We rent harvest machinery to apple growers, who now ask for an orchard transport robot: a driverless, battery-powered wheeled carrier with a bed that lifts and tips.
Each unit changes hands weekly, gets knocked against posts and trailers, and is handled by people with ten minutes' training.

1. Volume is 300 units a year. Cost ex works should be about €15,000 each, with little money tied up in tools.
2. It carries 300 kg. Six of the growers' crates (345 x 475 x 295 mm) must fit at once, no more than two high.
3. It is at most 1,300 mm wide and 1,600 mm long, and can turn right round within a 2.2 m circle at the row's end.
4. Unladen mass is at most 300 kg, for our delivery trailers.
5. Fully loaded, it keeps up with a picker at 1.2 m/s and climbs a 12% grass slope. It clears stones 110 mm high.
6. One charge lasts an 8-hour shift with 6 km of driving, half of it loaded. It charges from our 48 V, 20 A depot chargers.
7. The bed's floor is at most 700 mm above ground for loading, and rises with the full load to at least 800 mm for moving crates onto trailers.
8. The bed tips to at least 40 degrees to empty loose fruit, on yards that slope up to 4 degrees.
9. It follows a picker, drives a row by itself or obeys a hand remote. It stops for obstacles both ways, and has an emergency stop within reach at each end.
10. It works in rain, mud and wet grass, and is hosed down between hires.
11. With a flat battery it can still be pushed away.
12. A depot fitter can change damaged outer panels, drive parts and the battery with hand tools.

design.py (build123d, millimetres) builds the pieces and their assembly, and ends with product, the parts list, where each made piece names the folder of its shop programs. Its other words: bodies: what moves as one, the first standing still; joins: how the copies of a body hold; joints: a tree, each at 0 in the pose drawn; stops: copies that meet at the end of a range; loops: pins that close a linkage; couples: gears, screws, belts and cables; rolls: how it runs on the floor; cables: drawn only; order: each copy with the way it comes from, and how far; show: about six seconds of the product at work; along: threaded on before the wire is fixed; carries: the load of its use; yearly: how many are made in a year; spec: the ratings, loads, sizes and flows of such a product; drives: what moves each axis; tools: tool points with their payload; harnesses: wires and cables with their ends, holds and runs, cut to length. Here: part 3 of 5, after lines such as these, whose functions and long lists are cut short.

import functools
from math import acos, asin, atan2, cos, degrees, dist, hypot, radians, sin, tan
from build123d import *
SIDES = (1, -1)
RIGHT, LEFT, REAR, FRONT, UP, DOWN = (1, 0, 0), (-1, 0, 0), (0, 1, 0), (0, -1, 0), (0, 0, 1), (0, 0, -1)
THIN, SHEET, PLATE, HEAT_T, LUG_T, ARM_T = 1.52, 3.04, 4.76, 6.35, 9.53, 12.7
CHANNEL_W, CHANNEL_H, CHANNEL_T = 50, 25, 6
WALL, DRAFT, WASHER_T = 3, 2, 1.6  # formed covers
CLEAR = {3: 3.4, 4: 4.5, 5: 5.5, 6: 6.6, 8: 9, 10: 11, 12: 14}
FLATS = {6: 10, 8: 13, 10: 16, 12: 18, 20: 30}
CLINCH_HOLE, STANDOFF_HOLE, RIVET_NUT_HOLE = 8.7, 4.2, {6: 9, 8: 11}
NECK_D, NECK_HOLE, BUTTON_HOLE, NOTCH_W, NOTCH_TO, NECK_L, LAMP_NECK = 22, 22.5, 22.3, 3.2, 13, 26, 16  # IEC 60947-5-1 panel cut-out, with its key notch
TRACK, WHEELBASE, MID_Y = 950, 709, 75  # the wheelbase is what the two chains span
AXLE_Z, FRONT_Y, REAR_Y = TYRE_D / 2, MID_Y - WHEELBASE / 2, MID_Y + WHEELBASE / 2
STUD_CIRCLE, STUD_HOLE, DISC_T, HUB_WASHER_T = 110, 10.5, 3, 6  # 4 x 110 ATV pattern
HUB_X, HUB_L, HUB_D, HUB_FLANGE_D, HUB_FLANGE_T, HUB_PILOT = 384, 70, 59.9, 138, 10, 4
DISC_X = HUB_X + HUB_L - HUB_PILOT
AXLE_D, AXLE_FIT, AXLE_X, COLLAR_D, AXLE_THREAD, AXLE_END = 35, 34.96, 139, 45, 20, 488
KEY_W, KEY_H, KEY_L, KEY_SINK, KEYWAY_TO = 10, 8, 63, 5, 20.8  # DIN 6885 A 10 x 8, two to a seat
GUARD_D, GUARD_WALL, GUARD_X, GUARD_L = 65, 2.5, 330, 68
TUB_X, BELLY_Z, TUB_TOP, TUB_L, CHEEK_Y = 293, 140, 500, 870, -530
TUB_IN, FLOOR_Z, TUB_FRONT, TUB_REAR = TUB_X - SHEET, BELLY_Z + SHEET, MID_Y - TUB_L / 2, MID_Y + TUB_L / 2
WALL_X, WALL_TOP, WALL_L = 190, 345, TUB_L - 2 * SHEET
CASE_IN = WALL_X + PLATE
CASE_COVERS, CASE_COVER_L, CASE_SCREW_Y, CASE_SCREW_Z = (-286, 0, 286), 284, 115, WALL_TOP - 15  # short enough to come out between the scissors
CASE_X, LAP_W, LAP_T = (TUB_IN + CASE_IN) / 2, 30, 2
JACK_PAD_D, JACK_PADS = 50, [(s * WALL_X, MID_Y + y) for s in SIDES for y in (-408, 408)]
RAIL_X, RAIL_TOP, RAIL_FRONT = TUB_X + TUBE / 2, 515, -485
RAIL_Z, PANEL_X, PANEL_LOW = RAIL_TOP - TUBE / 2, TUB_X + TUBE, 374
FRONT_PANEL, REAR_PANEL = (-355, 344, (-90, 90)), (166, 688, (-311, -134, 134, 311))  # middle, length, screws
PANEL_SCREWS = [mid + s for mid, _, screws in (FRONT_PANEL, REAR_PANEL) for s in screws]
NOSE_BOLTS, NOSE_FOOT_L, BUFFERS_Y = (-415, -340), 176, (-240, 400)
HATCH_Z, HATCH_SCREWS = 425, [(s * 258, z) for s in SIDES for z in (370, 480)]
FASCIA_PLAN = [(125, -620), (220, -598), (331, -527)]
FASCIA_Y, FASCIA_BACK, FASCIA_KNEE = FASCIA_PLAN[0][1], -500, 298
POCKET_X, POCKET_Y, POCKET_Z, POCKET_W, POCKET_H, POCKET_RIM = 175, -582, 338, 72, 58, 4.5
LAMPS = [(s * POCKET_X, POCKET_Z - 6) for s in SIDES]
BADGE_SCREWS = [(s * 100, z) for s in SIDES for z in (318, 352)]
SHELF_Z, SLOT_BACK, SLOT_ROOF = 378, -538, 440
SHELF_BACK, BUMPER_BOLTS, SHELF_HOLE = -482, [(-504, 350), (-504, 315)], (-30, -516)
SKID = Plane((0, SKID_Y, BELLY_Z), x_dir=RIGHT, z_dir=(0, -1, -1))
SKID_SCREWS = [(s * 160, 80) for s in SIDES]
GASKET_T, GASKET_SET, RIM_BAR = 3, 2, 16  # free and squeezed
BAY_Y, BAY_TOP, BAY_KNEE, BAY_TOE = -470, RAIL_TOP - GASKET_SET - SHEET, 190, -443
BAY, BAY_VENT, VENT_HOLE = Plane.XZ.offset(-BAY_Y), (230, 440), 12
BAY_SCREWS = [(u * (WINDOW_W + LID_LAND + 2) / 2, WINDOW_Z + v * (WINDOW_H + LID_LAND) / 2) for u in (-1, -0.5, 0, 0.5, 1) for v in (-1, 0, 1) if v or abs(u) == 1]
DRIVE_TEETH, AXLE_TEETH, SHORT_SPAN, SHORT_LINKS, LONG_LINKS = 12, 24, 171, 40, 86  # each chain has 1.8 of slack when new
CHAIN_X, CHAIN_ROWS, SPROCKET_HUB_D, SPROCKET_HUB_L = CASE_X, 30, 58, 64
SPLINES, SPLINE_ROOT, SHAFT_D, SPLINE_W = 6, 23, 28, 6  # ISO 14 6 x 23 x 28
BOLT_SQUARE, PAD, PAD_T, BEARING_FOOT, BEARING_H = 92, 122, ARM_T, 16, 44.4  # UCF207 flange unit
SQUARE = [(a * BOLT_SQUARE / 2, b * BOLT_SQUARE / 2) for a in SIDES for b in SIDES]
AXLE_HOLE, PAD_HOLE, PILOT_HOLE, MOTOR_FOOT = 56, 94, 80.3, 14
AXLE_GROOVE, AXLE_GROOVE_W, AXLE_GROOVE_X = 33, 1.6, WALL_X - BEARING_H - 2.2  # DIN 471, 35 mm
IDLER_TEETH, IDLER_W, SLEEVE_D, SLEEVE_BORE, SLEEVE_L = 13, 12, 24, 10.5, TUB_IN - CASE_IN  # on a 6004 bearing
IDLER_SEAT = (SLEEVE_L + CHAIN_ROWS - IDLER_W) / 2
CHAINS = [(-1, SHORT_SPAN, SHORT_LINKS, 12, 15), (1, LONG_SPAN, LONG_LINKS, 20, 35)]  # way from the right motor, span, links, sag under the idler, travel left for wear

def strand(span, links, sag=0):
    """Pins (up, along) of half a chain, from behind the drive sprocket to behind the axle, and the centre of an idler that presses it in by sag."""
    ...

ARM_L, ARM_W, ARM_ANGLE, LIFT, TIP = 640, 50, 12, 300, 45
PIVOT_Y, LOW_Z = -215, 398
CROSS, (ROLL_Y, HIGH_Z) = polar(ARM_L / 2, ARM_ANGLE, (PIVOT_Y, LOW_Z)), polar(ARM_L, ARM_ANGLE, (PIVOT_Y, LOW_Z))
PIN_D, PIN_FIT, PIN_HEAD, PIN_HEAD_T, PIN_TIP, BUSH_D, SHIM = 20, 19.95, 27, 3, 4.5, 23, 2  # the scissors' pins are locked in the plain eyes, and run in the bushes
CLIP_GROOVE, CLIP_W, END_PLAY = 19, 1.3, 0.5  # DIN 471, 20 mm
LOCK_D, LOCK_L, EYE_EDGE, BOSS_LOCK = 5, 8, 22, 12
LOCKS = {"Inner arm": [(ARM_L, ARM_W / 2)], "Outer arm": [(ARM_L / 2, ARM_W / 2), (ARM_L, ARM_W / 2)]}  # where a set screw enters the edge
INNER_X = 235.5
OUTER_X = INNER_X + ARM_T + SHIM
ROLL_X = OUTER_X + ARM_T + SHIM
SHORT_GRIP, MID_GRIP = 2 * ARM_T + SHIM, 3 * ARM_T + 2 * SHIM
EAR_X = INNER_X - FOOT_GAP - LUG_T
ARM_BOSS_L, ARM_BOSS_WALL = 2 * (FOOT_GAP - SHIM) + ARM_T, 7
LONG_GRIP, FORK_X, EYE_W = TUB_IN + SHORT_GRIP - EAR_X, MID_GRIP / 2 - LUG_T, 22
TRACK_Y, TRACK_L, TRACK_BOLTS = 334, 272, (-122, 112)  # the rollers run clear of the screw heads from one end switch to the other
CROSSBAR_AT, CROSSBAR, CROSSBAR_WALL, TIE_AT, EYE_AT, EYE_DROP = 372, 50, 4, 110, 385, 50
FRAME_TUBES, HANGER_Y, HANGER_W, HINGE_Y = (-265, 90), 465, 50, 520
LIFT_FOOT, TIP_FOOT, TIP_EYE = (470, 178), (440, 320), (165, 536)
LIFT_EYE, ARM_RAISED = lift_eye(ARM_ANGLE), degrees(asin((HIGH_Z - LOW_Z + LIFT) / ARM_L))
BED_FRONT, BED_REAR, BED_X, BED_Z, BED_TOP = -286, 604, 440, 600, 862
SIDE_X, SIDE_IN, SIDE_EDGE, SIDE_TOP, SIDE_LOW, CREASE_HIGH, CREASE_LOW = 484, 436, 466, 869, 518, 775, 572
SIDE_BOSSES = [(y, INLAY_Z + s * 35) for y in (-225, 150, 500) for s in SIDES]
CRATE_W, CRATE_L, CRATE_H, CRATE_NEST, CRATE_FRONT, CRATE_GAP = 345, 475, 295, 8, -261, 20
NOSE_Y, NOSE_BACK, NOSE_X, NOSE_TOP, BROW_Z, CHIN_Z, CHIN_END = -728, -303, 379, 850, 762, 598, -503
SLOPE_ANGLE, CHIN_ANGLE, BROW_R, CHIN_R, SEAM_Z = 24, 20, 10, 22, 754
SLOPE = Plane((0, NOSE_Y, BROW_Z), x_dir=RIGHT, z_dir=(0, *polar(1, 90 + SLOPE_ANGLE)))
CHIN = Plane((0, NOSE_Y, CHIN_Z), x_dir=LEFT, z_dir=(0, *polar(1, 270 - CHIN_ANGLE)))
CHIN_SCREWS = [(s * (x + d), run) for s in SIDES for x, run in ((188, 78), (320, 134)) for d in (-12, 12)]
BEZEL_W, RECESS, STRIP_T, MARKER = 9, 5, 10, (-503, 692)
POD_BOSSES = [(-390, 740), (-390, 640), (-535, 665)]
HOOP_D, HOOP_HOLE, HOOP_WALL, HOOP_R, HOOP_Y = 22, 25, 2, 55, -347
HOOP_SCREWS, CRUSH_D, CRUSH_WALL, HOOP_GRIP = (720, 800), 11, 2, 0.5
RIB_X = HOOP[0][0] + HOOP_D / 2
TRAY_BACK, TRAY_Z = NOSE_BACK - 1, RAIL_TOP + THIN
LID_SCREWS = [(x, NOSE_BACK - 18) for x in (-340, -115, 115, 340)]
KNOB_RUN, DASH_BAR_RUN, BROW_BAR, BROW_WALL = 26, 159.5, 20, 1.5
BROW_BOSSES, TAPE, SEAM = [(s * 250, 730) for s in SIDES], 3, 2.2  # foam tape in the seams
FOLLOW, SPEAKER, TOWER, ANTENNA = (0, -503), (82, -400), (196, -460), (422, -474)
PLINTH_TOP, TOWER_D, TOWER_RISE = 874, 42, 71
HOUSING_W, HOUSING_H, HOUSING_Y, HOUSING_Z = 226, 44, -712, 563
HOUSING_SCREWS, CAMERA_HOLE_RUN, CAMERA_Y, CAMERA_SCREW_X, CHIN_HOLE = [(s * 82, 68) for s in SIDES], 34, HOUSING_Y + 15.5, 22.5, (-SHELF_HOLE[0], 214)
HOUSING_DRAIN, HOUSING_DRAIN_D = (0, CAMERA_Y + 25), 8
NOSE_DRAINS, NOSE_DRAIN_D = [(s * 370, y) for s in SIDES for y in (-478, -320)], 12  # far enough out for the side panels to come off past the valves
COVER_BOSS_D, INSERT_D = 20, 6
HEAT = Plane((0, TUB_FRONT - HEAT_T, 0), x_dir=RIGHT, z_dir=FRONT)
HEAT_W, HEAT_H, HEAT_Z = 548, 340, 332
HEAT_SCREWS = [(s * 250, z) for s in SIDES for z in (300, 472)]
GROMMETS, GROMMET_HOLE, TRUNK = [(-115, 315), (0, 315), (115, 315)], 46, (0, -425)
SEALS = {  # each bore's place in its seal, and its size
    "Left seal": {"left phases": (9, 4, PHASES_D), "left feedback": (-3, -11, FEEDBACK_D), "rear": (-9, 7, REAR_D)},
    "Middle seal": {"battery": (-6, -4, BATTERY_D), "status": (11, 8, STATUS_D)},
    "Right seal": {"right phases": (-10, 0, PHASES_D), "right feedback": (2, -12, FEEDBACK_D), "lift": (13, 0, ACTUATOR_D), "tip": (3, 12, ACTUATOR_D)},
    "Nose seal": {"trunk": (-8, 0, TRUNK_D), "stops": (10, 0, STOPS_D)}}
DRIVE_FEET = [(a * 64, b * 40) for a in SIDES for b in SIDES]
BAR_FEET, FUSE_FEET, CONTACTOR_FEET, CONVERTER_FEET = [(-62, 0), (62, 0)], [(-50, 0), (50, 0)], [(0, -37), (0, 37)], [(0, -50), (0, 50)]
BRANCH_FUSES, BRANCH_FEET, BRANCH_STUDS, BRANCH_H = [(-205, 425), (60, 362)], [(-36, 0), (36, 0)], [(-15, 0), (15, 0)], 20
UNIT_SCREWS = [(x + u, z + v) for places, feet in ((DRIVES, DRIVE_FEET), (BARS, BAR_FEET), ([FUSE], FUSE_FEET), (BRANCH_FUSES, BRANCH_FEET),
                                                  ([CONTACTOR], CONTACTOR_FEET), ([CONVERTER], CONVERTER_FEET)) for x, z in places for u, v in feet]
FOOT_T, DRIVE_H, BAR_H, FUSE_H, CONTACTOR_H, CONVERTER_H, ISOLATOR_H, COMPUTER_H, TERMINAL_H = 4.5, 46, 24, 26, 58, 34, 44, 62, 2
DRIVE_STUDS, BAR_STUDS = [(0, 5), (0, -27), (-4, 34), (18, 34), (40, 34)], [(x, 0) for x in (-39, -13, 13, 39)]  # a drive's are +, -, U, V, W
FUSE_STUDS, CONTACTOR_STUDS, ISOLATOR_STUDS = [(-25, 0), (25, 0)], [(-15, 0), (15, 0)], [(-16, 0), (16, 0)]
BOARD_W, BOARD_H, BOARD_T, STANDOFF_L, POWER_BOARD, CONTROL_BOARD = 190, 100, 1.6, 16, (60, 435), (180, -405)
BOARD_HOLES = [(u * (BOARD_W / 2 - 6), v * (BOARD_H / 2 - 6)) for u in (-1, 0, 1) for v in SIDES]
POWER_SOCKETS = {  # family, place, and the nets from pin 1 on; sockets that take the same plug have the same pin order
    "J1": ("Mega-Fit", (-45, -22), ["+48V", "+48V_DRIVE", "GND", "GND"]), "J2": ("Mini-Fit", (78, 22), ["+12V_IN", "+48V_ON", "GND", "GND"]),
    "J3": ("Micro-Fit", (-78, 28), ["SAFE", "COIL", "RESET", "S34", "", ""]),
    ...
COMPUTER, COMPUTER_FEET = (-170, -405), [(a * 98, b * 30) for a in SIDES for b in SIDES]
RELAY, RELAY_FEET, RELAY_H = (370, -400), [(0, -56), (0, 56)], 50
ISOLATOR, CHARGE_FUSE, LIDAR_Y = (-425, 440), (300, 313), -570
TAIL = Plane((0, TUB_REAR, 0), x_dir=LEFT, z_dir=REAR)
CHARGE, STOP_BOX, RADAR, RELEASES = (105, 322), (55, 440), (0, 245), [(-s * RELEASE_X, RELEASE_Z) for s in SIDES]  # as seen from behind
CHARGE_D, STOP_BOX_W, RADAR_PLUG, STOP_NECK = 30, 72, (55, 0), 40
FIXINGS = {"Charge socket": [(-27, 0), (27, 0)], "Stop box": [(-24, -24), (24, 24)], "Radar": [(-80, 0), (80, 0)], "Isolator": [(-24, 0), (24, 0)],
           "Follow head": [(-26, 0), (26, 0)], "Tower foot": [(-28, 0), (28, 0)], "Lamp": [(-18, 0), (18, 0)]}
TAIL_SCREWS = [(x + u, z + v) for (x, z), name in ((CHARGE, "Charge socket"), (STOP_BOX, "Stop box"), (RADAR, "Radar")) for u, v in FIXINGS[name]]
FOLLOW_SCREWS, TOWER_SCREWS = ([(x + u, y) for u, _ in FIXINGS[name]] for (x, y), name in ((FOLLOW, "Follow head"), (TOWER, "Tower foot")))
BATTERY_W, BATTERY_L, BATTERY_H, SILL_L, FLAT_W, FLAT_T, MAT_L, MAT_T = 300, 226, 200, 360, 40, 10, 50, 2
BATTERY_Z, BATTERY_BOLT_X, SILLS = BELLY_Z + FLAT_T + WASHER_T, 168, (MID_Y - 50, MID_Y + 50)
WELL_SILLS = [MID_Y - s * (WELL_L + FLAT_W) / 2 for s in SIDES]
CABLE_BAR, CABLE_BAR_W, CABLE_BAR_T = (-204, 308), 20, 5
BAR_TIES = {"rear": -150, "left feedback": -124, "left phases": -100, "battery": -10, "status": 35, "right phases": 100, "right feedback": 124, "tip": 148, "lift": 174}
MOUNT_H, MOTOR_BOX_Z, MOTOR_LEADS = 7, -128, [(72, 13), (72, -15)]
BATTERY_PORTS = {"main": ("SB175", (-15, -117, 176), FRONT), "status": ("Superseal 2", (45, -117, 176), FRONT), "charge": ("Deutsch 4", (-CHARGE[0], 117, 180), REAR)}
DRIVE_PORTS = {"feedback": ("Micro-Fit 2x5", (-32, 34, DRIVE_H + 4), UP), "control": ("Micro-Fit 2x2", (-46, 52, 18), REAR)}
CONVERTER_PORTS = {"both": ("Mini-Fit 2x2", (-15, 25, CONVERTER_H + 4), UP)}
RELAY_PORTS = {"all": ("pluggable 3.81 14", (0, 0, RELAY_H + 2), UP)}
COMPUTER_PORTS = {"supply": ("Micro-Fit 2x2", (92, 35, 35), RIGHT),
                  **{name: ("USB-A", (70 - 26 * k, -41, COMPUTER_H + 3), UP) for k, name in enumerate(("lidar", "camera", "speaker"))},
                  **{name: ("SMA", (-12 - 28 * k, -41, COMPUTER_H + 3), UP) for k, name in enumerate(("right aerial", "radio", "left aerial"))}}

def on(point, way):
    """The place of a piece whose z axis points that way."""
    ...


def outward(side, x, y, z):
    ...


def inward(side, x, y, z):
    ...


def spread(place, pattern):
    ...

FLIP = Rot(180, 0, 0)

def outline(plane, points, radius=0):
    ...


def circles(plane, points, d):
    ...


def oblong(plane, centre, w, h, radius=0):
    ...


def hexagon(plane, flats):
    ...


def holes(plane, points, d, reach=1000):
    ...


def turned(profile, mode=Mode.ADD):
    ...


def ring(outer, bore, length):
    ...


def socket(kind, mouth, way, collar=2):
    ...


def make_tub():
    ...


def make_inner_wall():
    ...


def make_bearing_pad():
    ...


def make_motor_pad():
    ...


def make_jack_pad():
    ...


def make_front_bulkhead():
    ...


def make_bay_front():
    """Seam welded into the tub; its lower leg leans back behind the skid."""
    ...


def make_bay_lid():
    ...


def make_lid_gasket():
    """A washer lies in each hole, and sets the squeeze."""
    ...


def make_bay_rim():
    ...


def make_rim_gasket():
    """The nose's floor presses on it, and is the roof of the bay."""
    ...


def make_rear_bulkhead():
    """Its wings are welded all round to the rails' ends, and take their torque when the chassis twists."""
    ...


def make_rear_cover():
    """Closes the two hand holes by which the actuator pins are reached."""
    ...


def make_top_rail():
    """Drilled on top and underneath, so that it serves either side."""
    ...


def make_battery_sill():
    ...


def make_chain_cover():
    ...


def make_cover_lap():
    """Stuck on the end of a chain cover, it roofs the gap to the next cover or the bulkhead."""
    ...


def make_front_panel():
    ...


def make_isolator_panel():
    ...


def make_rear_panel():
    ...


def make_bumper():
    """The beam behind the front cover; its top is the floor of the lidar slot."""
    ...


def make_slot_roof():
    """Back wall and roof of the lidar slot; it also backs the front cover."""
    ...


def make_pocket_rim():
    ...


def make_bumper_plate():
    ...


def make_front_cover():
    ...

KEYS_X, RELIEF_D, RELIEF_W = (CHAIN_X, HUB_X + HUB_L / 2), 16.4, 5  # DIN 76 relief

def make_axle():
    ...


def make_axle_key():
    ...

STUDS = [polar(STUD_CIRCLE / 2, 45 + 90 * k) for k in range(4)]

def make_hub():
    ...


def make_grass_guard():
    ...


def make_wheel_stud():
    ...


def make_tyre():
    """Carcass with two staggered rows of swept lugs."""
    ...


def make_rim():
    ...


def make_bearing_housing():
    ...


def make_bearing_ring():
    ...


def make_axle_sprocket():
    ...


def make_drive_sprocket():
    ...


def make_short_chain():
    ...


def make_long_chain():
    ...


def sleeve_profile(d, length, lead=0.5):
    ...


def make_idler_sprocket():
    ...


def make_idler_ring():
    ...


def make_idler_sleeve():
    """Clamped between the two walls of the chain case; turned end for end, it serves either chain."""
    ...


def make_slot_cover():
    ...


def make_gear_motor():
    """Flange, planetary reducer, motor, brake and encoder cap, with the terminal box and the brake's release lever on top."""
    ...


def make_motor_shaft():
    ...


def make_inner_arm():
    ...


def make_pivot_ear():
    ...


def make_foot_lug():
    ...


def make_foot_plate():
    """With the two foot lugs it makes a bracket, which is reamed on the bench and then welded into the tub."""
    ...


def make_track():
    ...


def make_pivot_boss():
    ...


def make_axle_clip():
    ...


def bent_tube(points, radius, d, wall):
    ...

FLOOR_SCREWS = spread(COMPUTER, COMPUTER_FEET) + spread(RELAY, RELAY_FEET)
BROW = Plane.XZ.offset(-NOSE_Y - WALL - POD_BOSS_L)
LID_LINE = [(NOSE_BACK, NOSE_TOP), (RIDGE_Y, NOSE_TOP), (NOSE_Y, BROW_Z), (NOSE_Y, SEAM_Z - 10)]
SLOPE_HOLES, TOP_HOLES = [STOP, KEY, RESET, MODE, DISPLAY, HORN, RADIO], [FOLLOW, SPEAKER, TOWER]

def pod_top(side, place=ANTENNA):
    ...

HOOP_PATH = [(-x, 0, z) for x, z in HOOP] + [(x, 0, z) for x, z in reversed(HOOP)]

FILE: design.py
def make_hoop():
    with BuildPart() as hoop:
        add(bent_tube(HOOP_PATH, HOOP_R, HOOP_D, HOOP_WALL))
        holes(Plane.YZ, [(0, z) for z in HOOP_SCREWS], CRUSH_D + 0.1)
    return hoop.part


def make_crush_sleeve():
    return ring(CRUSH_D, CRUSH_D - 2 * CRUSH_WALL, HOOP_D)


def make_plinth():
    """Seat of the follow-wire head, astride the lid's ridge."""
    with BuildPart() as plinth:
        loft([oblong(Plane.XY.offset(NOSE_TOP - 26), (0, FOLLOW[1] - 20), 128, 116, 24).face(),
              oblong(Plane.XY.offset(PLINTH_TOP), (0, FOLLOW[1] - 8), 92, 84, 20).face()], ruled=True)
        extrude(oblong(Plane.XY, (0, FOLLOW[1] - 15), 110, 112, 26), PLINTH_TOP, mode=Mode.INTERSECT)
        extrude(outline(Plane.YZ, LID_LINE + [(NOSE_BACK, SEAM_Z - 10)]), NOSE_X, both=True, mode=Mode.SUBTRACT)
        holes(Plane.XY, [FOLLOW], NECK_HOLE + 0.5)
        holes(Plane.XY, FOLLOW_SCREWS, CLEAR[5] + 0.5)
        extrude(oblong(Plane.XZ.offset(50 - FOLLOW[1]), (0, NOSE_TOP + 6), 36, 10, 4), 30, mode=Mode.SUBTRACT)
    return plinth.part


def make_camera_housing():
    front, floor = Plane.XZ.offset(-HOUSING_Y), HOUSING_Z - HOUSING_H / 2
    with BuildPart() as housing:
        extrude(oblong(front, (0, HOUSING_Z + 4), HOUSING_W, HOUSING_H + 8, 16), HOUSING_Y - FASCIA_Y + 2)
        fillet(housing.faces().sort_by(Axis.Y)[0].edges(), 2.5)
        extrude(oblong(Plane.XY.offset(HOUSING_Z - 12.5), (0, CAMERA_Y + 12), 126, 49.5), 60, mode=Mode.SUBTRACT)
        split(bisect_by=CHIN.offset(0.05))
        with BuildSketch(front):
            with Locations((0, HOUSING_Z)):
                SlotOverall(104, 17)
        extrude(amount=-5, mode=Mode.SUBTRACT)
        holes(CHIN, HOUSING_SCREWS, INSERT_D, 11)
        holes(Plane.XY.offset(floor), [(s * CAMERA_SCREW_X, CAMERA_Y) for s in SIDES], CLEAR[3], 12)
        holes(Plane.XY.offset(floor), [HOUSING_DRAIN], HOUSING_DRAIN_D, 12)
    return housing.part


# ---------------------------------------------------------------- electrics

def make_heat_plate():
    with BuildPart() as plate:
        extrude(oblong(Plane.XY, (0, HEAT_Z), HEAT_W, HEAT_H, 8), -HEAT_T)
        holes(Plane.XY, HEAT_SCREWS, CLEAR[6])
        holes(Plane.XY, GROMMETS, GROMMET_HOLE + 12)
        holes(Plane.XY, UNIT_SCREWS, 5)
        holes(Plane.XY, spread(POWER_BOARD, BOARD_HOLES), STANDOFF_HOLE)
    return plate.part


def board(pegs=()):
    with BuildPart() as laminate:
        extrude(oblong(Plane.XY, (0, 0), BOARD_W, BOARD_H), BOARD_T)
        holes(Plane.XY, BOARD_HOLES, 3.2)
        if pegs:
            holes(Plane.XY, pegs, 3)
    return laminate.part


def make_power_board():
    return board(spread(POWER_SOCKETS["J1"][1], [(s * 8, -3.2) for s in SIDES]))


def make_control_board():
    return board()


def make_battery():
    with BuildPart() as pack:
        extrude(oblong(Plane.XY, (0, 0), BATTERY_W, BATTERY_L, 10), BATTERY_H)
        chamfer(pack.faces().sort_by(Axis.Z)[-1].edges(), 4)
        extrude(oblong(Plane.XY, (0, 0), 2 * BATTERY_BOLT_X + 24, 150, 6), 4)
        holes(Plane.XY, [(s * BATTERY_BOLT_X, y - MID_Y) for s in SIDES for y in SILLS], CLEAR[8])
        for port in BATTERY_PORTS.values():
            socket(*port)
    return pack.part


def terminals(height, studs, d):
    """Pads with their screws, which stand off by the thickness of the lugs."""
    extrude(circles(Plane.XY.offset(height), studs, d + 8), TERMINAL_H)
    extrude(circles(Plane.XY.offset(height), studs, d), TERMINAL_H + 3)
    extrude([hexagon(Plane((*stud, height + TERMINAL_H + 3)), FLATS[d]).face() for stud in studs], 4)


def cased_unit(foot, feet, case, height, studs=(), stud=6, ports=None, screw=5):
    """A bought unit on a flat foot, with its terminals on top."""
    with BuildPart() as unit:
        extrude(oblong(Plane.XY, (0, 0), *foot, 4), FOOT_T)
        extrude(oblong(Plane.XY, (0, 0), *case), height)
        holes(Plane.XY, feet, CLEAR[screw])
        if studs:
            terminals(height, studs, stud)
        for port in (ports or {}).values():
            socket(*port)
    return unit.part


def make_motor_drive():
    return cased_unit((142, 100), DRIVE_FEET, (112, 96, 6), DRIVE_H, DRIVE_STUDS, ports=DRIVE_PORTS)


def make_bus_bar():
    return cased_unit((138, 26), BAR_FEET, (106, 24, 3), BAR_H, BAR_STUDS)


def make_main_fuse():
    return cased_unit((114, 30), FUSE_FEET, (82, 28, 3), FUSE_H, FUSE_STUDS, 8)


def make_branch_fuse():
    return cased_unit((86, 24), BRANCH_FEET, (54, 22, 3), BRANCH_H, BRANCH_STUDS)


def make_charge_fuse():
    return cased_unit((86, 22), BRANCH_FEET, (54, 20, 3), FUSE_H)


def make_safety_relay():
    return cased_unit((66, 128), RELAY_FEET, (66, 92, 3), RELAY_H, ports=RELAY_PORTS, screw=6)


def make_contactor():
    return cased_unit((30, 88), CONTACTOR_FEET, (58, 58, 28), CONTACTOR_H, CONTACTOR_STUDS, 8)


def make_converter():
    return cased_unit((74, 114), CONVERTER_FEET, (74, 84, 4), CONVERTER_H, ports=CONVERTER_PORTS)


def make_computer():
    with BuildPart() as box:
        extrude(oblong(Plane.XY, (0, 0), 212, 120, 4), FOOT_T)
        extrude(oblong(Plane.XY, (0, 0), 176, 124, 5), COMPUTER_H)
        with BuildSketch(Plane.XY.offset(COMPUTER_H)):
            with Locations((0, 20)):
                with GridLocations(12, 0, 14, 1):
                    Rectangle(3, 76)
        extrude(amount=12)
        holes(Plane.XY, COMPUTER_FEET, CLEAR[6])
        for port in COMPUTER_PORTS.values():
            socket(*port)
    return box.part


def neck(plug=None, length=NECK_L, at=(0, 0), d=NECK_D):
    """The boss by which a unit reaches through its panel, with a socket in its end."""
    extrude(circles(Plane.XY, [at], d), -length)
    if plug:
        socket(plug, (*at, -length), DOWN, 0)


def key_lug():
    """Lies in the notch of a dash plate, so that the unit can't turn."""
    extrude(oblong(Plane.XY, (0, NOTCH_TO - 2.2), NOTCH_W - 0.2, 4), 0.1 - THIN)


def panel_unit(profile, plug="Micro-Fit 2x1", length=NECK_L, keyed=False):
    with BuildPart() as unit:
        turned([(0, 0), *profile, (0, profile[-1][1])])
        neck(plug, length)
        if keyed:
            key_lug()
    return unit.part


def make_panel_nut():
    with BuildPart() as nut:
        extrude(hexagon(Plane.XY, 27), 4)
        holes(Plane.XY, [(0, 0)], NECK_D)
    return nut.part


MUSHROOM = [(15, 0), (15, 7), (10, 8), (10, 11), (18, 12), (18, 21), (14, 25)]


def make_stop_button():
    return panel_unit(MUSHROOM, "M12 4", STOP_NECK, keyed=True)


def make_stop_box():
    depth = 56
    with BuildPart() as box:
        extrude(oblong(Plane.XY, (0, 0), STOP_BOX_W, STOP_BOX_W, 6), depth)
        turned([(r, depth + z) for r, z in [(0, 0), *MUSHROOM, (0, MUSHROOM[-1][1])]])
        neck("M12 4", LAMP_NECK)
        holes(Plane.XY, FIXINGS["Stop box"], CLEAR[6])
        extrude(circles(Plane.XY.offset(FOOT_T), FIXINGS["Stop box"], 13), depth, mode=Mode.SUBTRACT)
    return box.part


def make_radar():
    with BuildPart() as radar:
        add(cased_unit((178, 30), FIXINGS["Radar"], (138, 56, 6), 28, screw=6))
        neck("M12 4", LAMP_NECK, RADAR_PLUG)
    return radar.part


def make_release_knob():
    return panel_unit([(14, 0), (14, 4), (6, 5), (6, 16), (16, 20), (16, 28), (13, 30)], None)


def make_reset_button():
    return panel_unit([(14, 0), (14, 9), (11, 10), (11, 14)], keyed=True)


def make_flush_button():
    return panel_unit([(13, 0), (12.5, 3), (9, 3), (9, 4.5)], keyed=True)


def make_key_switch():
    with BuildPart() as switch:
        add(panel_unit([(13, 0), (12, 14), (8, 16)], keyed=True))
        extrude(oblong(Plane.XZ, (0, 28), 20, 30, 7), 2, both=True)
    return switch.part


def make_display():
    with BuildPart() as display:
        extrude(oblong(Plane.XY, (0, 0), 110, 70, 8), 6)
        extrude(oblong(Plane.XY.offset(6), (0, 0), 94, 54, 3), -2, mode=Mode.SUBTRACT)
        neck("Micro-Fit 2x2")
        key_lug()
    return display.part


def make_radio_aerial():
    return panel_unit([(17, 0), (17, 8), (13, 12)], "SMA")


def make_satellite_aerial():
    return panel_unit([(34, 0), (34, 5), (42, 6), (42, 12), (38, 21), (26, 25)], "SMA")


def make_speakerphone():
    return panel_unit([(30, 0), (30, 14), (58, 20), (63, 28), (60, 38), (46, 44), (44, 42)], "USB-C")


FOLLOW_NECK = NECK_L + PLINTH_TOP - NOSE_TOP


def make_follow_head():
    with BuildPart() as head:
        add(panel_unit([(38, 0), (44, 5), (44, 22), (36, 32), (20, 35)], "Micro-Fit 2x2", FOLLOW_NECK))
        extrude(circles(Plane.XZ, [(0, 14)], 14), 54)  # the wire's pull knob
        holes(Plane.XY, FIXINGS["Follow head"], 5, 11)
    return head.part


def make_tower_foot():
    with BuildPart() as foot:
        extrude(oblong(Plane.XY, (0, 0), 76, 46, 6), 22)
        extrude(outline(Plane.XZ, [(-38, 22), (20, 22), (20, 42), (-6, 48), (-6, TOWER_RISE + 16), (-16, TOWER_RISE + 10)]), 16, both=True)
        neck("Micro-Fit 2x2")
        holes(Plane.XY, FIXINGS["Tower foot"], 5, 11)
    return foot.part


TOWER_BASE_L, TOWER_TIER = 105, 35


def tower_section(length):
    with BuildPart() as tier:
        turned([(0, 0), *sleeve_profile(TOWER_D, length, 1), (0, length)])
    return tier.part


def make_tower_base():
    return tower_section(TOWER_BASE_L)


def make_tower_tier():
    return tower_section(TOWER_TIER)


def make_tower_cap():
    return tower_section(18)


def lamp(w, h, depth, plug):
    with BuildPart() as unit:
        extrude(oblong(Plane.XY, (0, 0), w, h, 7), depth)
        chamfer(unit.faces().sort_by(Axis.Z)[-1].edges(), 2)
        neck(plug, LAMP_NECK)
        holes(Plane.XY, FIXINGS["Lamp"], 5, 8)
    return unit.part


def make_work_lamp():
    return lamp(52, 32, 12, "Superseal 2")


def make_side_marker():
    return lamp(48, 66, 9, "Micro-Fit 2x1")


def make_camera():
    with BuildPart() as camera:
        extrude(oblong(Plane.XZ, (0, 0), 124, 25, 8), 12.5, both=True)
        holes(Plane.XZ.offset(12.5), [(x, 0) for x in (-42, -12, 14, 42)], 10, 1)
        holes(Plane.XY.offset(-12.5), [(s * CAMERA_SCREW_X, 0) for s in SIDES], 3, 6)
    return camera.part


def make_lidar():
    with BuildPart() as lidar:
        extrude(oblong(Plane.XY, (0, 0), 58, 58, 10), 22)
        turned([(0, 22), (27, 22), (25, 48), (22, 51), (0, 51)])
        holes(Plane.XY, [(s * 22, 0) for s in SIDES], 5, 10)
    return lidar.part


def make_isolator():
    with BuildPart() as switch:
        extrude(oblong(Plane.XY, (0, 0), 64, 50, 6), ISOLATOR_H)
        neck(length=14)
        extrude(circles(Plane.XY, [(0, 0)], 16), -62)
        terminals(ISOLATOR_H, ISOLATOR_STUDS, 8)
        holes(Plane.XY, FIXINGS["Isolator"], 6, 12)
    return switch.part


def make_isolator_key():
    with BuildPart() as handle:
        extrude(circles(Plane.XY, [(0, 0)], 20), 30)
        extrude(oblong(Plane.XY.offset(30), (0, 12), 14, 70, 6), 28)
        holes(Plane.XY, [(0, 0)], 15.92, 10)
    return handle.part


def make_charge_socket():
    with BuildPart() as inlet:
        extrude(oblong(Plane.XY, (0, 0), 72, 42, 12), FOOT_T)
        turned([(0, 0), (18, 0), (18, 20), (16, 22), (0, 22)])
        neck("Deutsch 4", d=CHARGE_D)
        holes(Plane.XY, FIXINGS["Charge socket"], CLEAR[6])
    return inlet.part


def grommet(hole, sheet, bores):
    r, lip = hole / 2, min(3, hole / 15)
    with BuildPart() as rubber:
        turned([(0, -2.5), (r, -2.5), (r + lip, -0.5), (r + lip, 0), (r, 0), (r, sheet), (r + 3, sheet), (r + 3, sheet + 2.5), (0, sheet + 2.5)])
        for x, y, d in bores:
            holes(Plane.XY, [(x, y)], d)
    return rubber.part


def make_left_seal():
    return grommet(GROMMET_HOLE, SHEET, SEALS["Left seal"].values())


def make_middle_seal():
    return grommet(GROMMET_HOLE, SHEET, SEALS["Middle seal"].values())


def make_right_seal():
    return grommet(GROMMET_HOLE, SHEET, SEALS["Right seal"].values())


def make_nose_seal():
    return grommet(GROMMET_HOLE, THIN, SEALS["Nose seal"].values())


def make_shelf_grommet():
    return grommet(NECK_HOLE, SHEET, [(0, 0, 19)])


def make_chin_grommet():
    return grommet(NECK_HOLE, WALL + THIN, [(0, 0, 19)])


def make_hoop_grommet():
    return grommet(HOOP_HOLE, WALL, [(0, 0, HOOP_D - HOOP_GRIP)])


def make_bay_vent():
    return grommet(VENT_HOLE, SHEET, [])


def make_drain_valve():
    """Its lips hang shut under the nose's floor, and part only for water from above."""
    r, lip = NOSE_DRAIN_D / 2, NOSE_DRAIN_D / 15
    with BuildPart() as valve:
        turned([(0, -2.5), (r, -2.5), (r + lip, -0.5), (r + lip, 0), (r, 0), (r, THIN), (r + 3, THIN), (r + 3, THIN + 1), (0, THIN + 1)])
        extrude(outline(Plane.XZ, [(-4, -2), (4, -2), (1, -10), (-1, -10)]), 4, both=True)
        extrude(outline(Plane.XZ, [(-3, 5), (-3, -2.5), (0, -9), (3, -2.5), (3, 5)]), 3, both=True, mode=Mode.SUBTRACT)
    return valve.part


def make_tie_mount():
    with BuildPart() as mount:
        extrude(oblong(Plane.XY, (0, 0), 20, 20, 2), 2)
        extrude(oblong(Plane.XY, (0, 0), 14, 8), MOUNT_H)
        extrude(oblong(Plane.XZ, (0, 3.5), 7, 3), 5, both=True, mode=Mode.SUBTRACT)
    return mount.part


def make_tie_bridge():
    half = [(9, 0), (9, 1.5), (5.5, 1.5), (5.5, MOUNT_H)]
    with BuildPart() as bridge:
        extrude(outline(Plane.XZ, half + [(-x, z) for x, z in reversed(half)]), 4, both=True)
        extrude(oblong(Plane.XZ, (0, 0), 8, 2 * MOUNT_H - 3), 4, both=True, mode=Mode.SUBTRACT)
    return bridge.part


# ---------------------------------------------------------------- fasteners

def shank(d, length):
    turned([(0, 0), (d / 2, 0), (d / 2, 0.5 - length), (d / 2 - 0.5, -length), (0, -length)])


def make_hex_bolt(d, length):
    with BuildPart() as bolt:
        extrude(hexagon(Plane.XY, FLATS[d]), {8: 5.3, 10: 6.4, 12: 7.5}[d])
        shank(d, length)
    return bolt.part


def make_cap_screw(d, length):
    with BuildPart() as screw:
        extrude(circles(Plane.XY, [(0, 0)], FLATS[d]), d)
        extrude(hexagon(Plane.XY.offset(d), d - 2), -0.55 * d, mode=Mode.SUBTRACT)
        shank(d, length)
    return screw.part


def make_button_screw(d, length):
    head, height, socket = {3: (5.7, 1.65, 2), 5: (9.5, 2.75, 3), 6: (10.5, 3.3, 4), 8: (14, 4.4, 5)}[d]
    with BuildPart() as screw:
        with BuildSketch(Plane.XZ):
            with BuildLine():
                Polyline((0.62 * socket, height), (0, height), (0, 0), (head / 2, 0), (head / 2, 0.15 * height))
                RadiusArc((head / 2, 0.15 * height), (0.62 * socket, height), -0.6 * head)
            make_face()
        revolve(axis=Axis.Z)
        extrude(hexagon(Plane.XY.offset(height), socket), -0.6 * height, mode=Mode.SUBTRACT)
        shank(d, length)
    return screw.part


def make_set_screw(d, length):
    with BuildPart() as screw:
        shank(d, length)
        extrude(hexagon(Plane.XY, d / 2), -3, mode=Mode.SUBTRACT)
    return screw.part


def make_nut(d, height, collar=0):
    with BuildPart() as nut:
        extrude(hexagon(Plane.XY, FLATS[d]), height)
        if collar:
            extrude(circles(Plane.XY, [(0, 0)], 0.87 * FLATS[d]), height + collar)
        holes(Plane.XY, [(0, 0)], d)
    return nut.part


def make_clinch_nut():
    with BuildPart() as nut:
        turned([(3, -0.9), (CLINCH_HOLE / 2, -0.9), (CLINCH_HOLE / 2, 0), (5.5, 0), (5.5, 4), (3, 4)])
    return nut.part


def make_rivet_nut(d):
    return ring(RIVET_NUT_HOLE[d], d, -13)


def make_insert():
    return ring(INSERT_D, 5, -8)


def make_standoff():
    return ring(STANDOFF_HOLE, 3, STANDOFF_L)


def make_cover_washer():
    return ring(12, 6.4, WASHER_T)


def make_mat_washer():
    return ring(16, 8.4, WASHER_T)


def make_idler_washer():
    return ring(20, 10.5, 2)


def make_gasket_stop():
    return ring(10, 6.4, GASKET_SET)


def make_hub_washer():
    return ring(50, 20.5, HUB_WASHER_T)


def make_lid_knob():
    with BuildPart() as knob:
        turned([(0, 0), (12, 0), (12, 5), (10, 7), (0, 7)])
        shank(6, 14)
    return knob.part


# ---------------------------------------------------------------- places

CORNERS = [(1, FRONT_Y), (1, REAR_Y), (-1, REAR_Y), (-1, FRONT_Y)]  # each side's short chain first
WHEEL_NAMES = ["right front wheel", "right rear wheel", "left rear wheel", "left front wheel"]
AXLES = [outward(side, 0, y, AXLE_Z) for side, y in CORNERS]
MOTORS_Y = [MID_Y + side * (SHORT_SPAN - WHEELBASE / 2) for side in SIDES]
MOTORS = [outward(side, 0, y, AXLE_Z) for side, y in zip(SIDES, MOTORS_Y)]
BEARINGS = [axle * seat for axle in AXLES for seat in (Pos(Z=WALL_X) * FLIP, Pos(Z=TUB_X))]
CHAIN_PLACES = [motor * Pos(Z=CHAIN_X) * Rot(X=turn) * Pos(Z=CHAIN_ROWS / 2) for motor in MOTORS for turn in (0, 180)]
IDLERS = [place * strand(*CHAINS[k % 2][1:4])[1] for k, place in enumerate(CHAIN_PLACES)]
IDLER_BOLTS = [outward(side, CASE_IN, idler.position.Y, idler.position.Z) for (side, _), idler in zip(CORNERS, IDLERS)]
HALF_TURNS = [Rot(Z=0), Rot(Z=180)]
ROLLED_OVER = [Rot(Y=0), Rot(Y=180)]
INNER_ARMS, OUTER_ARMS = Pos(0, PIVOT_Y, LOW_Z) * Rot(X=ARM_ANGLE), Pos(0, PIVOT_Y, HIGH_Z) * Rot(X=-ARM_ANGLE)
FORK = [Pos(X=side * (FORK_X + LUG_T / 2)) for side in SIDES]
BASE_PIVOT, LOW_ROLLER, HIGH_ROLLER, TOP_PIVOT, TIP_HINGE = (PIVOT_Y, LOW_Z), (ROLL_Y, LOW_Z), (ROLL_Y, HIGH_Z), (PIVOT_Y, HIGH_Z), (HINGE_Y, HIGH_Z)


def pair(x, *axes):
    """Right, then left, on each axis (y, z), pointing outward."""
    return [outward(side, x, *axis) for axis in axes for side in SIDES]


def flipped(places):
    return [place * FLIP for place in places]


def aimed(at, foot, eye):
    return Pos(0, *at) * Rot(X=degrees(atan2(eye[1] - foot[1], eye[0] - foot[0])))


def laid(plane, points, height=0):
    return [plane.location * Pos(*point, height) for point in points]


SHORT_PINS = pair(INNER_X, CROSS) + flipped(pair(ROLL_X + ARM_T, LOW_ROLLER))
MID_PINS = flipped(pair(ROLL_X + ARM_T, HIGH_ROLLER)) + pair(OUTER_X, TOP_PIVOT, TIP_HINGE) + [outward(1, -MID_GRIP / 2, *eye) for eye in (LIFT_FOOT, LIFT_EYE, TIP_FOOT, TIP_EYE)]
LONG_PINS = pair(EAR_X, BASE_PIVOT)
CIRCLIPS = [p * Pos(Z=grip + END_PLAY + 0.05) for pins, grip in ((SHORT_PINS, SHORT_GRIP), (MID_PINS, MID_GRIP), (LONG_PINS, LONG_GRIP)) for p in pins]
CIRCLIPS += [idler * Pos(Z=IDLER_W / 2 + 0.05) for idler in IDLERS]
BUSHES = (pair(TUB_IN - SHIM, BASE_PIVOT) + pair(INNER_X + ARM_T, CROSS) + pair(OUTER_X + ARM_T, TOP_PIVOT, TIP_HINGE)
          + flipped(pair(ROLL_X, LOW_ROLLER, HIGH_ROLLER) + pair(TUB_IN - SHIM - ARM_BOSS_L, BASE_PIVOT)))
BOSSES = [Plane((side * x, *axis), x_dir=REAR, z_dir=(side, 0, 0)).location for x, axis in ((TUB_IN, BASE_PIVOT), (ROLL_X, TOP_PIVOT), (ROLL_X, TIP_HINGE)) for side in SIDES]
PLATES = {"Foot lug": [Pos(0, *LIFT_FOOT) * cheek for cheek in FORK], "Crossbar lug": [INNER_ARMS * Pos(0, EYE_AT, -EYE_DROP) * cheek for cheek in FORK],
          "Hanger": [Pos(0, *TIP_FOOT) * cheek for cheek in FORK], "Bed lug": [Pos(0, *TIP_EYE) * cheek for cheek in FORK],
          "Inner arm": [INNER_ARMS * Pos(X=side * (INNER_X + ARM_T / 2)) for side in SIDES], "Outer arm": [OUTER_ARMS * Pos(X=side * (OUTER_X + ARM_T / 2)) for side in SIDES]}
LOCK_SCREWS = {  # the piece that each sits in, and the axis of its pin, turned toward the screw
    **{f"{name}-{k}": [place * on((0, y, 0), (0, 0, edge / abs(edge))) for y, edge in LOCKS[name]] for name in LOCKS for k, place in enumerate(PLATES[name], 1)},
    **{f"Pivot boss-{k}": [place * on((0, 0, BOSS_LOCK), RIGHT)] for k, place in enumerate(BOSSES, 1)}}
COVER_PLACES = [Pos(Y=MID_Y) * turn * Pos(CASE_X, y, WALL_TOP) for turn in HALF_TURNS for y in CASE_COVERS]
LAP_PLACES = [Pos(Y=MID_Y) * turn * Pos(CASE_X, y / 2, WALL_TOP) for turn in HALF_TURNS for y in (LAP_W - WALL_L, CASE_COVERS[0], CASE_COVERS[2], WALL_L - LAP_W)]
CASE_SEATS = [[cover * outward(side, SLEEVE_L / 2, side * CASE_SCREW_Y, CASE_SCREW_Z - WALL_TOP) for side in SIDES] for cover in COVER_PLACES]
PANEL_SEATS = [outward(side, PANEL_X, y, RAIL_Z) for side in SIDES for y in PANEL_SCREWS]
RAIL_SEATS = [Pos(side * RAIL_X, y, RAIL_TOP) for y in NOSE_BOLTS + BUFFERS_Y for side in SIDES]
SIDE_SEATS = [outward(side, BED_X, *place) for side in SIDES for place in SIDE_BOSSES]
POD_SEATS = [outward(side, RIB_X + SHEET, *place) for side in SIDES for place in POD_BOSSES] + laid(BROW, BROW_BOSSES)
HOOP_SEATS = [outward(side, RIB_X + SHEET, HOOP_Y, z) for side in SIDES for z in HOOP_SCREWS]
BUMPER_SEATS = [outward(side, TUB_X, *place) for side in SIDES for place in BUMPER_BOLTS]

FASCIA, TOP, NOSE_FLOOR = Plane.XZ.offset(-FASCIA_Y), Plane.XY.offset(NOSE_TOP), Plane.XY.offset(RAIL_TOP)
STANDOFFS = laid(HEAT, spread(POWER_BOARD, BOARD_HOLES), -HEAT_T) + laid(NOSE_FLOOR, spread(CONTROL_BOARD, BOARD_HOLES))
WASHER_SEATS = laid(SKID, SKID_SCREWS, WALL) + laid(CHIN, CHIN_SCREWS) + laid(TOP, LID_SCREWS)
ON_WASHERS = [seat * Pos(Z=WASHER_T) for seat in WASHER_SEATS]
LAMP_SEATS = laid(Plane.XZ.offset(-POCKET_Y), LAMPS)
MARKER_SEATS = pair(SIDE_X - RECESS, MARKER)
AERIAL_SEATS = [pod_top(side).location for side in SIDES]
ISOLATOR_SEAT, (CHARGE_SEAT, STOP_BOX_SEAT, RADAR_SEAT) = inward(-1, TUB_IN, *ISOLATOR), laid(TAIL, [CHARGE, STOP_BOX, RADAR])
CHARGE_FUSE_SEAT = Plane((-WALL_X, *CHARGE_FUSE), x_dir=REAR, z_dir=RIGHT).location
FLANK = Vector(*FASCIA_PLAN[1]) - Vector(*FASCIA_PLAN[0])
POCKET_SEATS = [on((side * POCKET_X, FASCIA_Y + (POCKET_X - FASCIA_PLAN[0][0]) * FLANK.Y / FLANK.X, POCKET_Z), Vector(side * FLANK.Y, -FLANK.X).normalized()) for side in SIDES]
PANEL_NUTS = flipped([seat * Pos(Z=-WALL) for seat in laid(SLOPE, SLOPE_HOLES) + laid(TOP, [SPEAKER]) + AERIAL_SEATS] + laid(TAIL, RELEASES, -SHEET))
TOWER_AXIS = on((TOWER[0] - 6, TOWER[1], NOSE_TOP + TOWER_RISE), RIGHT)
SEAL_SEATS = dict(zip(SEALS, laid(HEAT, GROMMETS, -HEAT_T - SHEET) + laid(NOSE_FLOOR, [TRUNK])))
CRATE_STACKS = [*[Pos(side * (CRATE_W + CRATE_GAP) / 2, CRATE_FRONT + CRATE_L / 2) for side in SIDES],
                Pos(CRATE_W + (CRATE_GAP - CRATE_L) / 2, CRATE_FRONT + CRATE_L + CRATE_W / 2 + 2) * Rot(Z=90)]
NOSE_WALL = TRAY_BACK - THIN


def mounts(normal, along, **points):
    return {name: Plane(point, x_dir=along, z_dir=normal).location for name, point in points.items()}


BRIDGES = {  # welded cable tie bridges, out in the weather, by the piece that carries them; the cable runs along x
    "Inner wall-1": mounts(LEFT, FRONT, lift_1=(WALL_X, 330, 315), lift_2=(WALL_X, 130, 315), lift_3=(WALL_X, -55, 315)),
    "Inner wall-2": mounts(RIGHT, FRONT, phases_1=(-WALL_X, 150, 328), phases_2=(-WALL_X, -60, 328), feedback_1=(-WALL_X, 125, 309), feedback_2=(-WALL_X, -75, 309),
                           rear_1=(-WALL_X, 390, 294), rear_2=(-WALL_X, 170, 294), rear_3=(-WALL_X, -100, 294), charge=(-WALL_X, 385, 324)),
    "Cable bar-1": mounts(UP, FRONT, **{name: (x, CABLE_BAR[0], CABLE_BAR[1] + CABLE_BAR_T / 2) for name, x in BAR_TIES.items()}),
    "Inner arm-1": {"arm": INNER_ARMS * Plane((INNER_X, 190, -14), x_dir=REAR, z_dir=LEFT).location},
    "Crossbar-1": {"crossbar": INNER_ARMS * Plane((INNER_X - 25, CROSSBAR_AT, -CROSSBAR / 2), x_dir=REAR, z_dir=DOWN).location},
    "Slot roof-1": mounts(REAR, UP, lidar=(SHELF_HOLE[0] - 7, SLOT_BACK, 424), lamps=(SHELF_HOLE[0] + 7, SLOT_BACK, 424)),
    "Bumper-1": mounts(DOWN, RIGHT, right_lamp=(110, -494, SHELF_Z - SHEET), left_lamp=(-110, -494, SHELF_Z - SHEET)),
}
MOUNTS = {  # stuck-on tie mounts, in the dry
    "Heat plate-1": mounts(FRONT, RIGHT, control_1=(-60, HEAT.origin.Y, 349), control_2=(-200, HEAT.origin.Y, 345), key_feed=(-160, HEAT.origin.Y, 490)),
    "Nose tray-1": {**mounts(FRONT, UP, switches=(226, NOSE_WALL, 640), tower=(196, NOSE_WALL, 680), follow=(160, NOSE_WALL, 680)),
                    **mounts(FRONT, RIGHT, display_1=(50, NOSE_WALL, 660), display_2=(-200, NOSE_WALL, 660), right_lights=(360, NOSE_WALL, 615),
                             left_lights_1=(20, NOSE_WALL, 615), left_lights_2=(-170, NOSE_WALL, 615), left_lights_3=(-360, NOSE_WALL, 615),
                             aerial_1=(320, NOSE_WALL, 770), aerial_2=(100, NOSE_WALL, 770), aerial_3=(-110, NOSE_WALL, 770)),
                    "camera": CHIN.location * Pos(110, 170, -WALL - THIN) * Rot(Z=60) * FLIP},
    "Nose rib-1": mounts(LEFT, FRONT, right_pod=(RIB_X, -450, 650)),
    "Nose rib-2": mounts(RIGHT, FRONT, left_pod=(-RIB_X, -450, 650)),
}
TIE_MOUNTS = {name: (f"{piece}-{k}", host, place) for piece, hosts in (("Tie bridge", BRIDGES), ("Tie mount", MOUNTS))
              for k, (host, name, place) in enumerate(((host, *m) for host in hosts for m in hosts[host].items()), 1)}
CLINCH_NUTS = {  # the sheet that each sits in
    "Tub-1": [p * FLIP for p in laid(SKID, SKID_SCREWS, -SHEET)],
    "Front bulkhead-1": [p * FLIP for p in laid(HEAT, HEAT_SCREWS, -HEAT_T - SHEET)],
    "Bay front-1": flipped(laid(BAY, BAY_SCREWS, -SHEET)),
    "Rear bulkhead-1": flipped(laid(TAIL, HATCH_SCREWS + TAIL_SCREWS, -SHEET)),
    **{f"Chain cover-{k}": [p * Pos(Z=-THIN) * FLIP for p in seats] for k, seats in enumerate(CASE_SEATS, 1)},
    "Bumper-1": [p * FLIP for p in laid(FASCIA, BADGE_SCREWS, -WALL - SHEET)],
    "Nose tray-1": [p * FLIP for p in laid(CHIN, CHIN_SCREWS, -WALL - THIN) + laid(TOP, LID_SCREWS, -WALL - THIN) + laid(NOSE_FLOOR, FLOOR_SCREWS)],
    "Nose rib-1": HOOP_SEATS[:2],
    "Nose rib-2": HOOP_SEATS[2:],
}

if __name__ == "__main__":
    def copies(piece, places):
        return [place * piece for place in places]

    m5, m6, m6_long, tier = make_button_screw(5, 10), make_button_screw(6, 12), make_button_screw(6, 16), make_tower_tier()
    assembly = Compound(children=[
        Location() * make_tub(),  # Tub-1
        *copies(make_inner_wall(), [Pos(Y=MID_Y) * turn * Pos(X=WALL_X) for turn in HALF_TURNS]),  # Inner wall
        *copies(make_bearing_pad(), [axle * Pos(Z=x) for x in (CASE_IN, TUB_IN - PAD_T) for axle in AXLES]),  # Bearing pad
        *copies(make_jack_pad(), [Pos(*place, BELLY_Z - HEAT_T) for place in JACK_PADS]),  # Jack pad
        *copies(make_motor_pad(), [motor * Pos(Z=CASE_IN) for motor in MOTORS]),  # Motor pad
        Pos(Y=TUB_FRONT + SHEET) * make_front_bulkhead(),  # Front bulkhead-1
        Location() * make_bay_front(),  # Bay front-1
        Pos(Z=BAY_TOP) * make_bay_rim(),  # Bay rim-1
        Pos(Z=BAY_TOP + SHEET) * make_rim_gasket(),  # Rim gasket-1
        BAY.location * make_lid_gasket(),  # Lid gasket-1
        *copies(make_gasket_stop(), laid(BAY, BAY_SCREWS)),  # Gasket stop
        BAY.location * Pos(Z=GASKET_SET) * make_bay_lid(),  # Bay lid-1
        BAY.location * Pos(*BAY_VENT, GASKET_SET) * make_bay_vent(),  # Bay vent-1
        *copies(m6_long, laid(BAY, BAY_SCREWS, GASKET_SET + SHEET)),  # Bay screw
        Pos(Y=TUB_REAR) * make_rear_bulkhead(),  # Rear bulkhead-1
        *copies(make_top_rail(), [Pos(Z=RAIL_Z) * turn * Pos(X=RAIL_X) for turn in ROLLED_OVER]),  # Top rail
        *copies(make_pivot_ear(), [Pos(side * (EAR_X + LUG_T / 2), *BASE_PIVOT) for side in SIDES]),  # Pivot ear
        *copies(make_foot_lug(), PLATES["Foot lug"]),  # Foot lug
        Pos(Z=FLOOR_Z) * make_foot_plate(),  # Foot plate-1
        *copies(make_pivot_boss(), BOSSES),  # Pivot boss
        *copies(make_battery_sill(), [Pos(0, y, z + FLAT_T / 2) for sills, z in ((WELL_SILLS, FLOOR_Z), (SILLS, BELLY_Z)) for y in sills]),  # Battery sill
        *copies(make_clinch_nut(), [place for places in CLINCH_NUTS.values() for place in places]),  # Clinch nut
        *copies(make_rivet_nut(6), PANEL_SEATS + laid(SLOPE, [(0, KNOB_RUN)], -WALL)),  # Rivet nut M6
        *copies(make_rivet_nut(8), RAIL_SEATS),  # Rivet nut M8
        *copies(make_chain_cover(), COVER_PLACES),  # Chain cover
        *copies(make_cover_lap(), LAP_PLACES),  # Cover lap
        *copies(m6, [place * Pos(Z=t) for seats in CASE_SEATS for place, t in zip(seats, (SHEET, PLATE))]),  # Case screw
        Pos(Y=FRONT_PANEL[0]) * make_front_panel(),  # Front panel-1
        Pos(Y=FRONT_PANEL[0]) * Rot(Z=180) * make_isolator_panel(),  # Isolator panel-1
        *copies(make_rear_panel(), [Pos(Y=REAR_PANEL[0]) * turn for turn in HALF_TURNS]),  # Rear panel
        *copies(m6, [place * Pos(Z=THIN) for place in PANEL_SEATS]),  # Panel screw
        Pos(Y=TUB_REAR + THIN) * make_rear_cover(),  # Rear cover-1
        *copies(m6, [on((x, TUB_REAR + THIN, z), REAR) for x, z in HATCH_SCREWS]),  # Rear screw
        Location() * make_bumper(),  # Bumper-1
        Location() * make_slot_roof(),  # Slot roof-1
        *copies(make_nut(10, 8), [place * Pos(Z=-2 * SHEET) * FLIP for place in BUMPER_SEATS]),  # Weld nut
        *copies(make_hex_bolt(10, 16), BUMPER_SEATS),  # Bumper bolt
        Location() * make_front_cover(),  # Front cover-1
        *copies(make_pocket_rim(), POCKET_SEATS),  # Pocket rim
        Pos(Y=FASCIA_Y) * make_bumper_plate(),  # Bumper plate-1
        *copies(m6_long, laid(FASCIA, BADGE_SCREWS, SHEET) + ON_WASHERS[:2]),  # Cover screw
        *copies(make_cover_washer(), WASHER_SEATS),  # Cover washer

        *copies(make_bearing_housing(), BEARINGS),  # Bearing housing
        *copies(make_bearing_ring(), BEARINGS),  # Bearing ring
        *copies(make_hex_bolt(12, 35), [place * Pos(*hole, BEARING_FOOT) for place in BEARINGS for hole in SQUARE]),  # Bearing bolt
        *copies(make_set_screw(6, 6), [place * on((AXLE_FIT / 2 + 6, 0, BEARING_H - 6), RIGHT) for place in BEARINGS]),  # Ring screw
        *copies(make_axle(), AXLES),  # Axle
        *copies(make_axle_clip(), [axle * Pos(Z=AXLE_GROOVE_X + 0.05) for axle in AXLES]),  # Axle clip
        *copies(make_axle_key(), [axle * turn * Pos(AXLE_D / 2 - KEY_SINK, 0, x) for axle in AXLES for turn in HALF_TURNS for x in KEYS_X]),  # Axle key
        *copies(make_axle_sprocket(), [axle * Pos(Z=CHAIN_X) * Rot(X=180 * (k % 2)) for k, axle in enumerate(AXLES)]),  # Axle sprocket
        *copies(make_set_screw(6, 8), [axle * on((AXLE_D / 2 - KEY_SINK + KEY_H + 8, 0, CHAIN_X), RIGHT) for axle in AXLES]),  # Sprocket screw
        *copies(make_hub(), [axle * Pos(Z=HUB_X) for axle in AXLES]),  # Hub
        *copies(make_grass_guard(), [axle * Pos(Z=GUARD_X) for axle in AXLES]),  # Grass guard
        *copies(make_hub_washer(), [axle * Pos(Z=HUB_X + HUB_L) for axle in AXLES]),  # Hub washer
        *copies(make_nut(20, 18, 6), [axle * Pos(Z=HUB_X + HUB_L + HUB_WASHER_T) for axle in AXLES]),  # Hub nut
        *copies(make_wheel_stud(), [axle * Pos(*stud, DISC_X - HUB_FLANGE_T) for axle in AXLES for stud in STUDS]),  # Wheel stud
        *copies(make_rim(), [axle * Pos(Z=TRACK / 2) for axle in AXLES]),  # Rim
        *copies(make_tyre(), [on((side * TRACK / 2, y, AXLE_Z), LEFT) for side, y in CORNERS]),  # Tyre
        *copies(make_nut(10, 8.4, 3), [axle * Pos(*stud, DISC_X + DISC_T) for axle in AXLES for stud in STUDS]),  # Wheel nut
        *copies(make_gear_motor(), [motor * Pos(Z=WALL_X) for motor in MOTORS]),  # Gear motor
        *copies(make_motor_shaft(), [motor * Pos(Z=WALL_X) for motor in MOTORS]),  # Motor shaft
        *copies(make_drive_sprocket(), [motor * Pos(Z=CHAIN_X) for motor in MOTORS]),  # Drive sprocket
        *copies(make_set_screw(6, 6), [motor * on((SHAFT_D / 2 + 6, 0, CHAIN_X), RIGHT) for motor in MOTORS]),  # Pinion screw
        *copies(make_cap_screw(10, 30), [motor * Pos(*hole, WALL_X - MOTOR_FOOT) * FLIP for motor in MOTORS for hole in SQUARE]),  # Motor screw
        *copies(make_short_chain(), CHAIN_PLACES[::2]),  # Short chain
        *copies(make_long_chain(), CHAIN_PLACES[1::2]),  # Long chain
        *copies(make_idler_sprocket(), IDLERS),  # Idler sprocket
        *copies(make_idler_ring(), [place * Pos(Z=-IDLER_W / 2) for place in IDLERS]),  # Idler ring
        *copies(make_idler_sleeve(), [place * Pos(Z=-IDLER_W / 2 - IDLER_SEAT) for place in IDLERS]),  # Idler sleeve
        *copies(make_slot_cover(), [place * Pos(Z=SLEEVE_L + SHEET) for place in IDLER_BOLTS]),  # Slot cover
        *copies(make_hex_bolt(10, 120), [place * Pos(Z=SLEEVE_L + SHEET + THIN) for place in IDLER_BOLTS]),  # Idler bolt
        *copies(make_idler_washer(), [place * Pos(Z=-PLATE) * FLIP for place in IDLER_BOLTS]),  # Idler washer
        *copies(make_nut(10, 8.4, 3), [place * Pos(Z=-PLATE - 2) * FLIP for place in IDLER_BOLTS]),  # Idler nut

        *copies(make_track(), [Pos(0, TRACK_Y, LOW_Z) * turn * Pos(X=-TUB_IN) for turn in reversed(ROLLED_OVER)]),  # Track
        *copies(make_button_screw(8, 20), [inward(side, TUB_IN - CHANNEL_T, TRACK_Y + y, LOW_Z) for side in SIDES for y in TRACK_BOLTS]),  # Track screw
        *copies(make_nut(8, 6.8, 2.4), [outward(side, TUB_X, TRACK_Y + y, LOW_Z) for side in SIDES for y in TRACK_BOLTS]),  # Track nut
        *copies(make_inner_arm(), PLATES["Inner arm"]),  # Inner arm
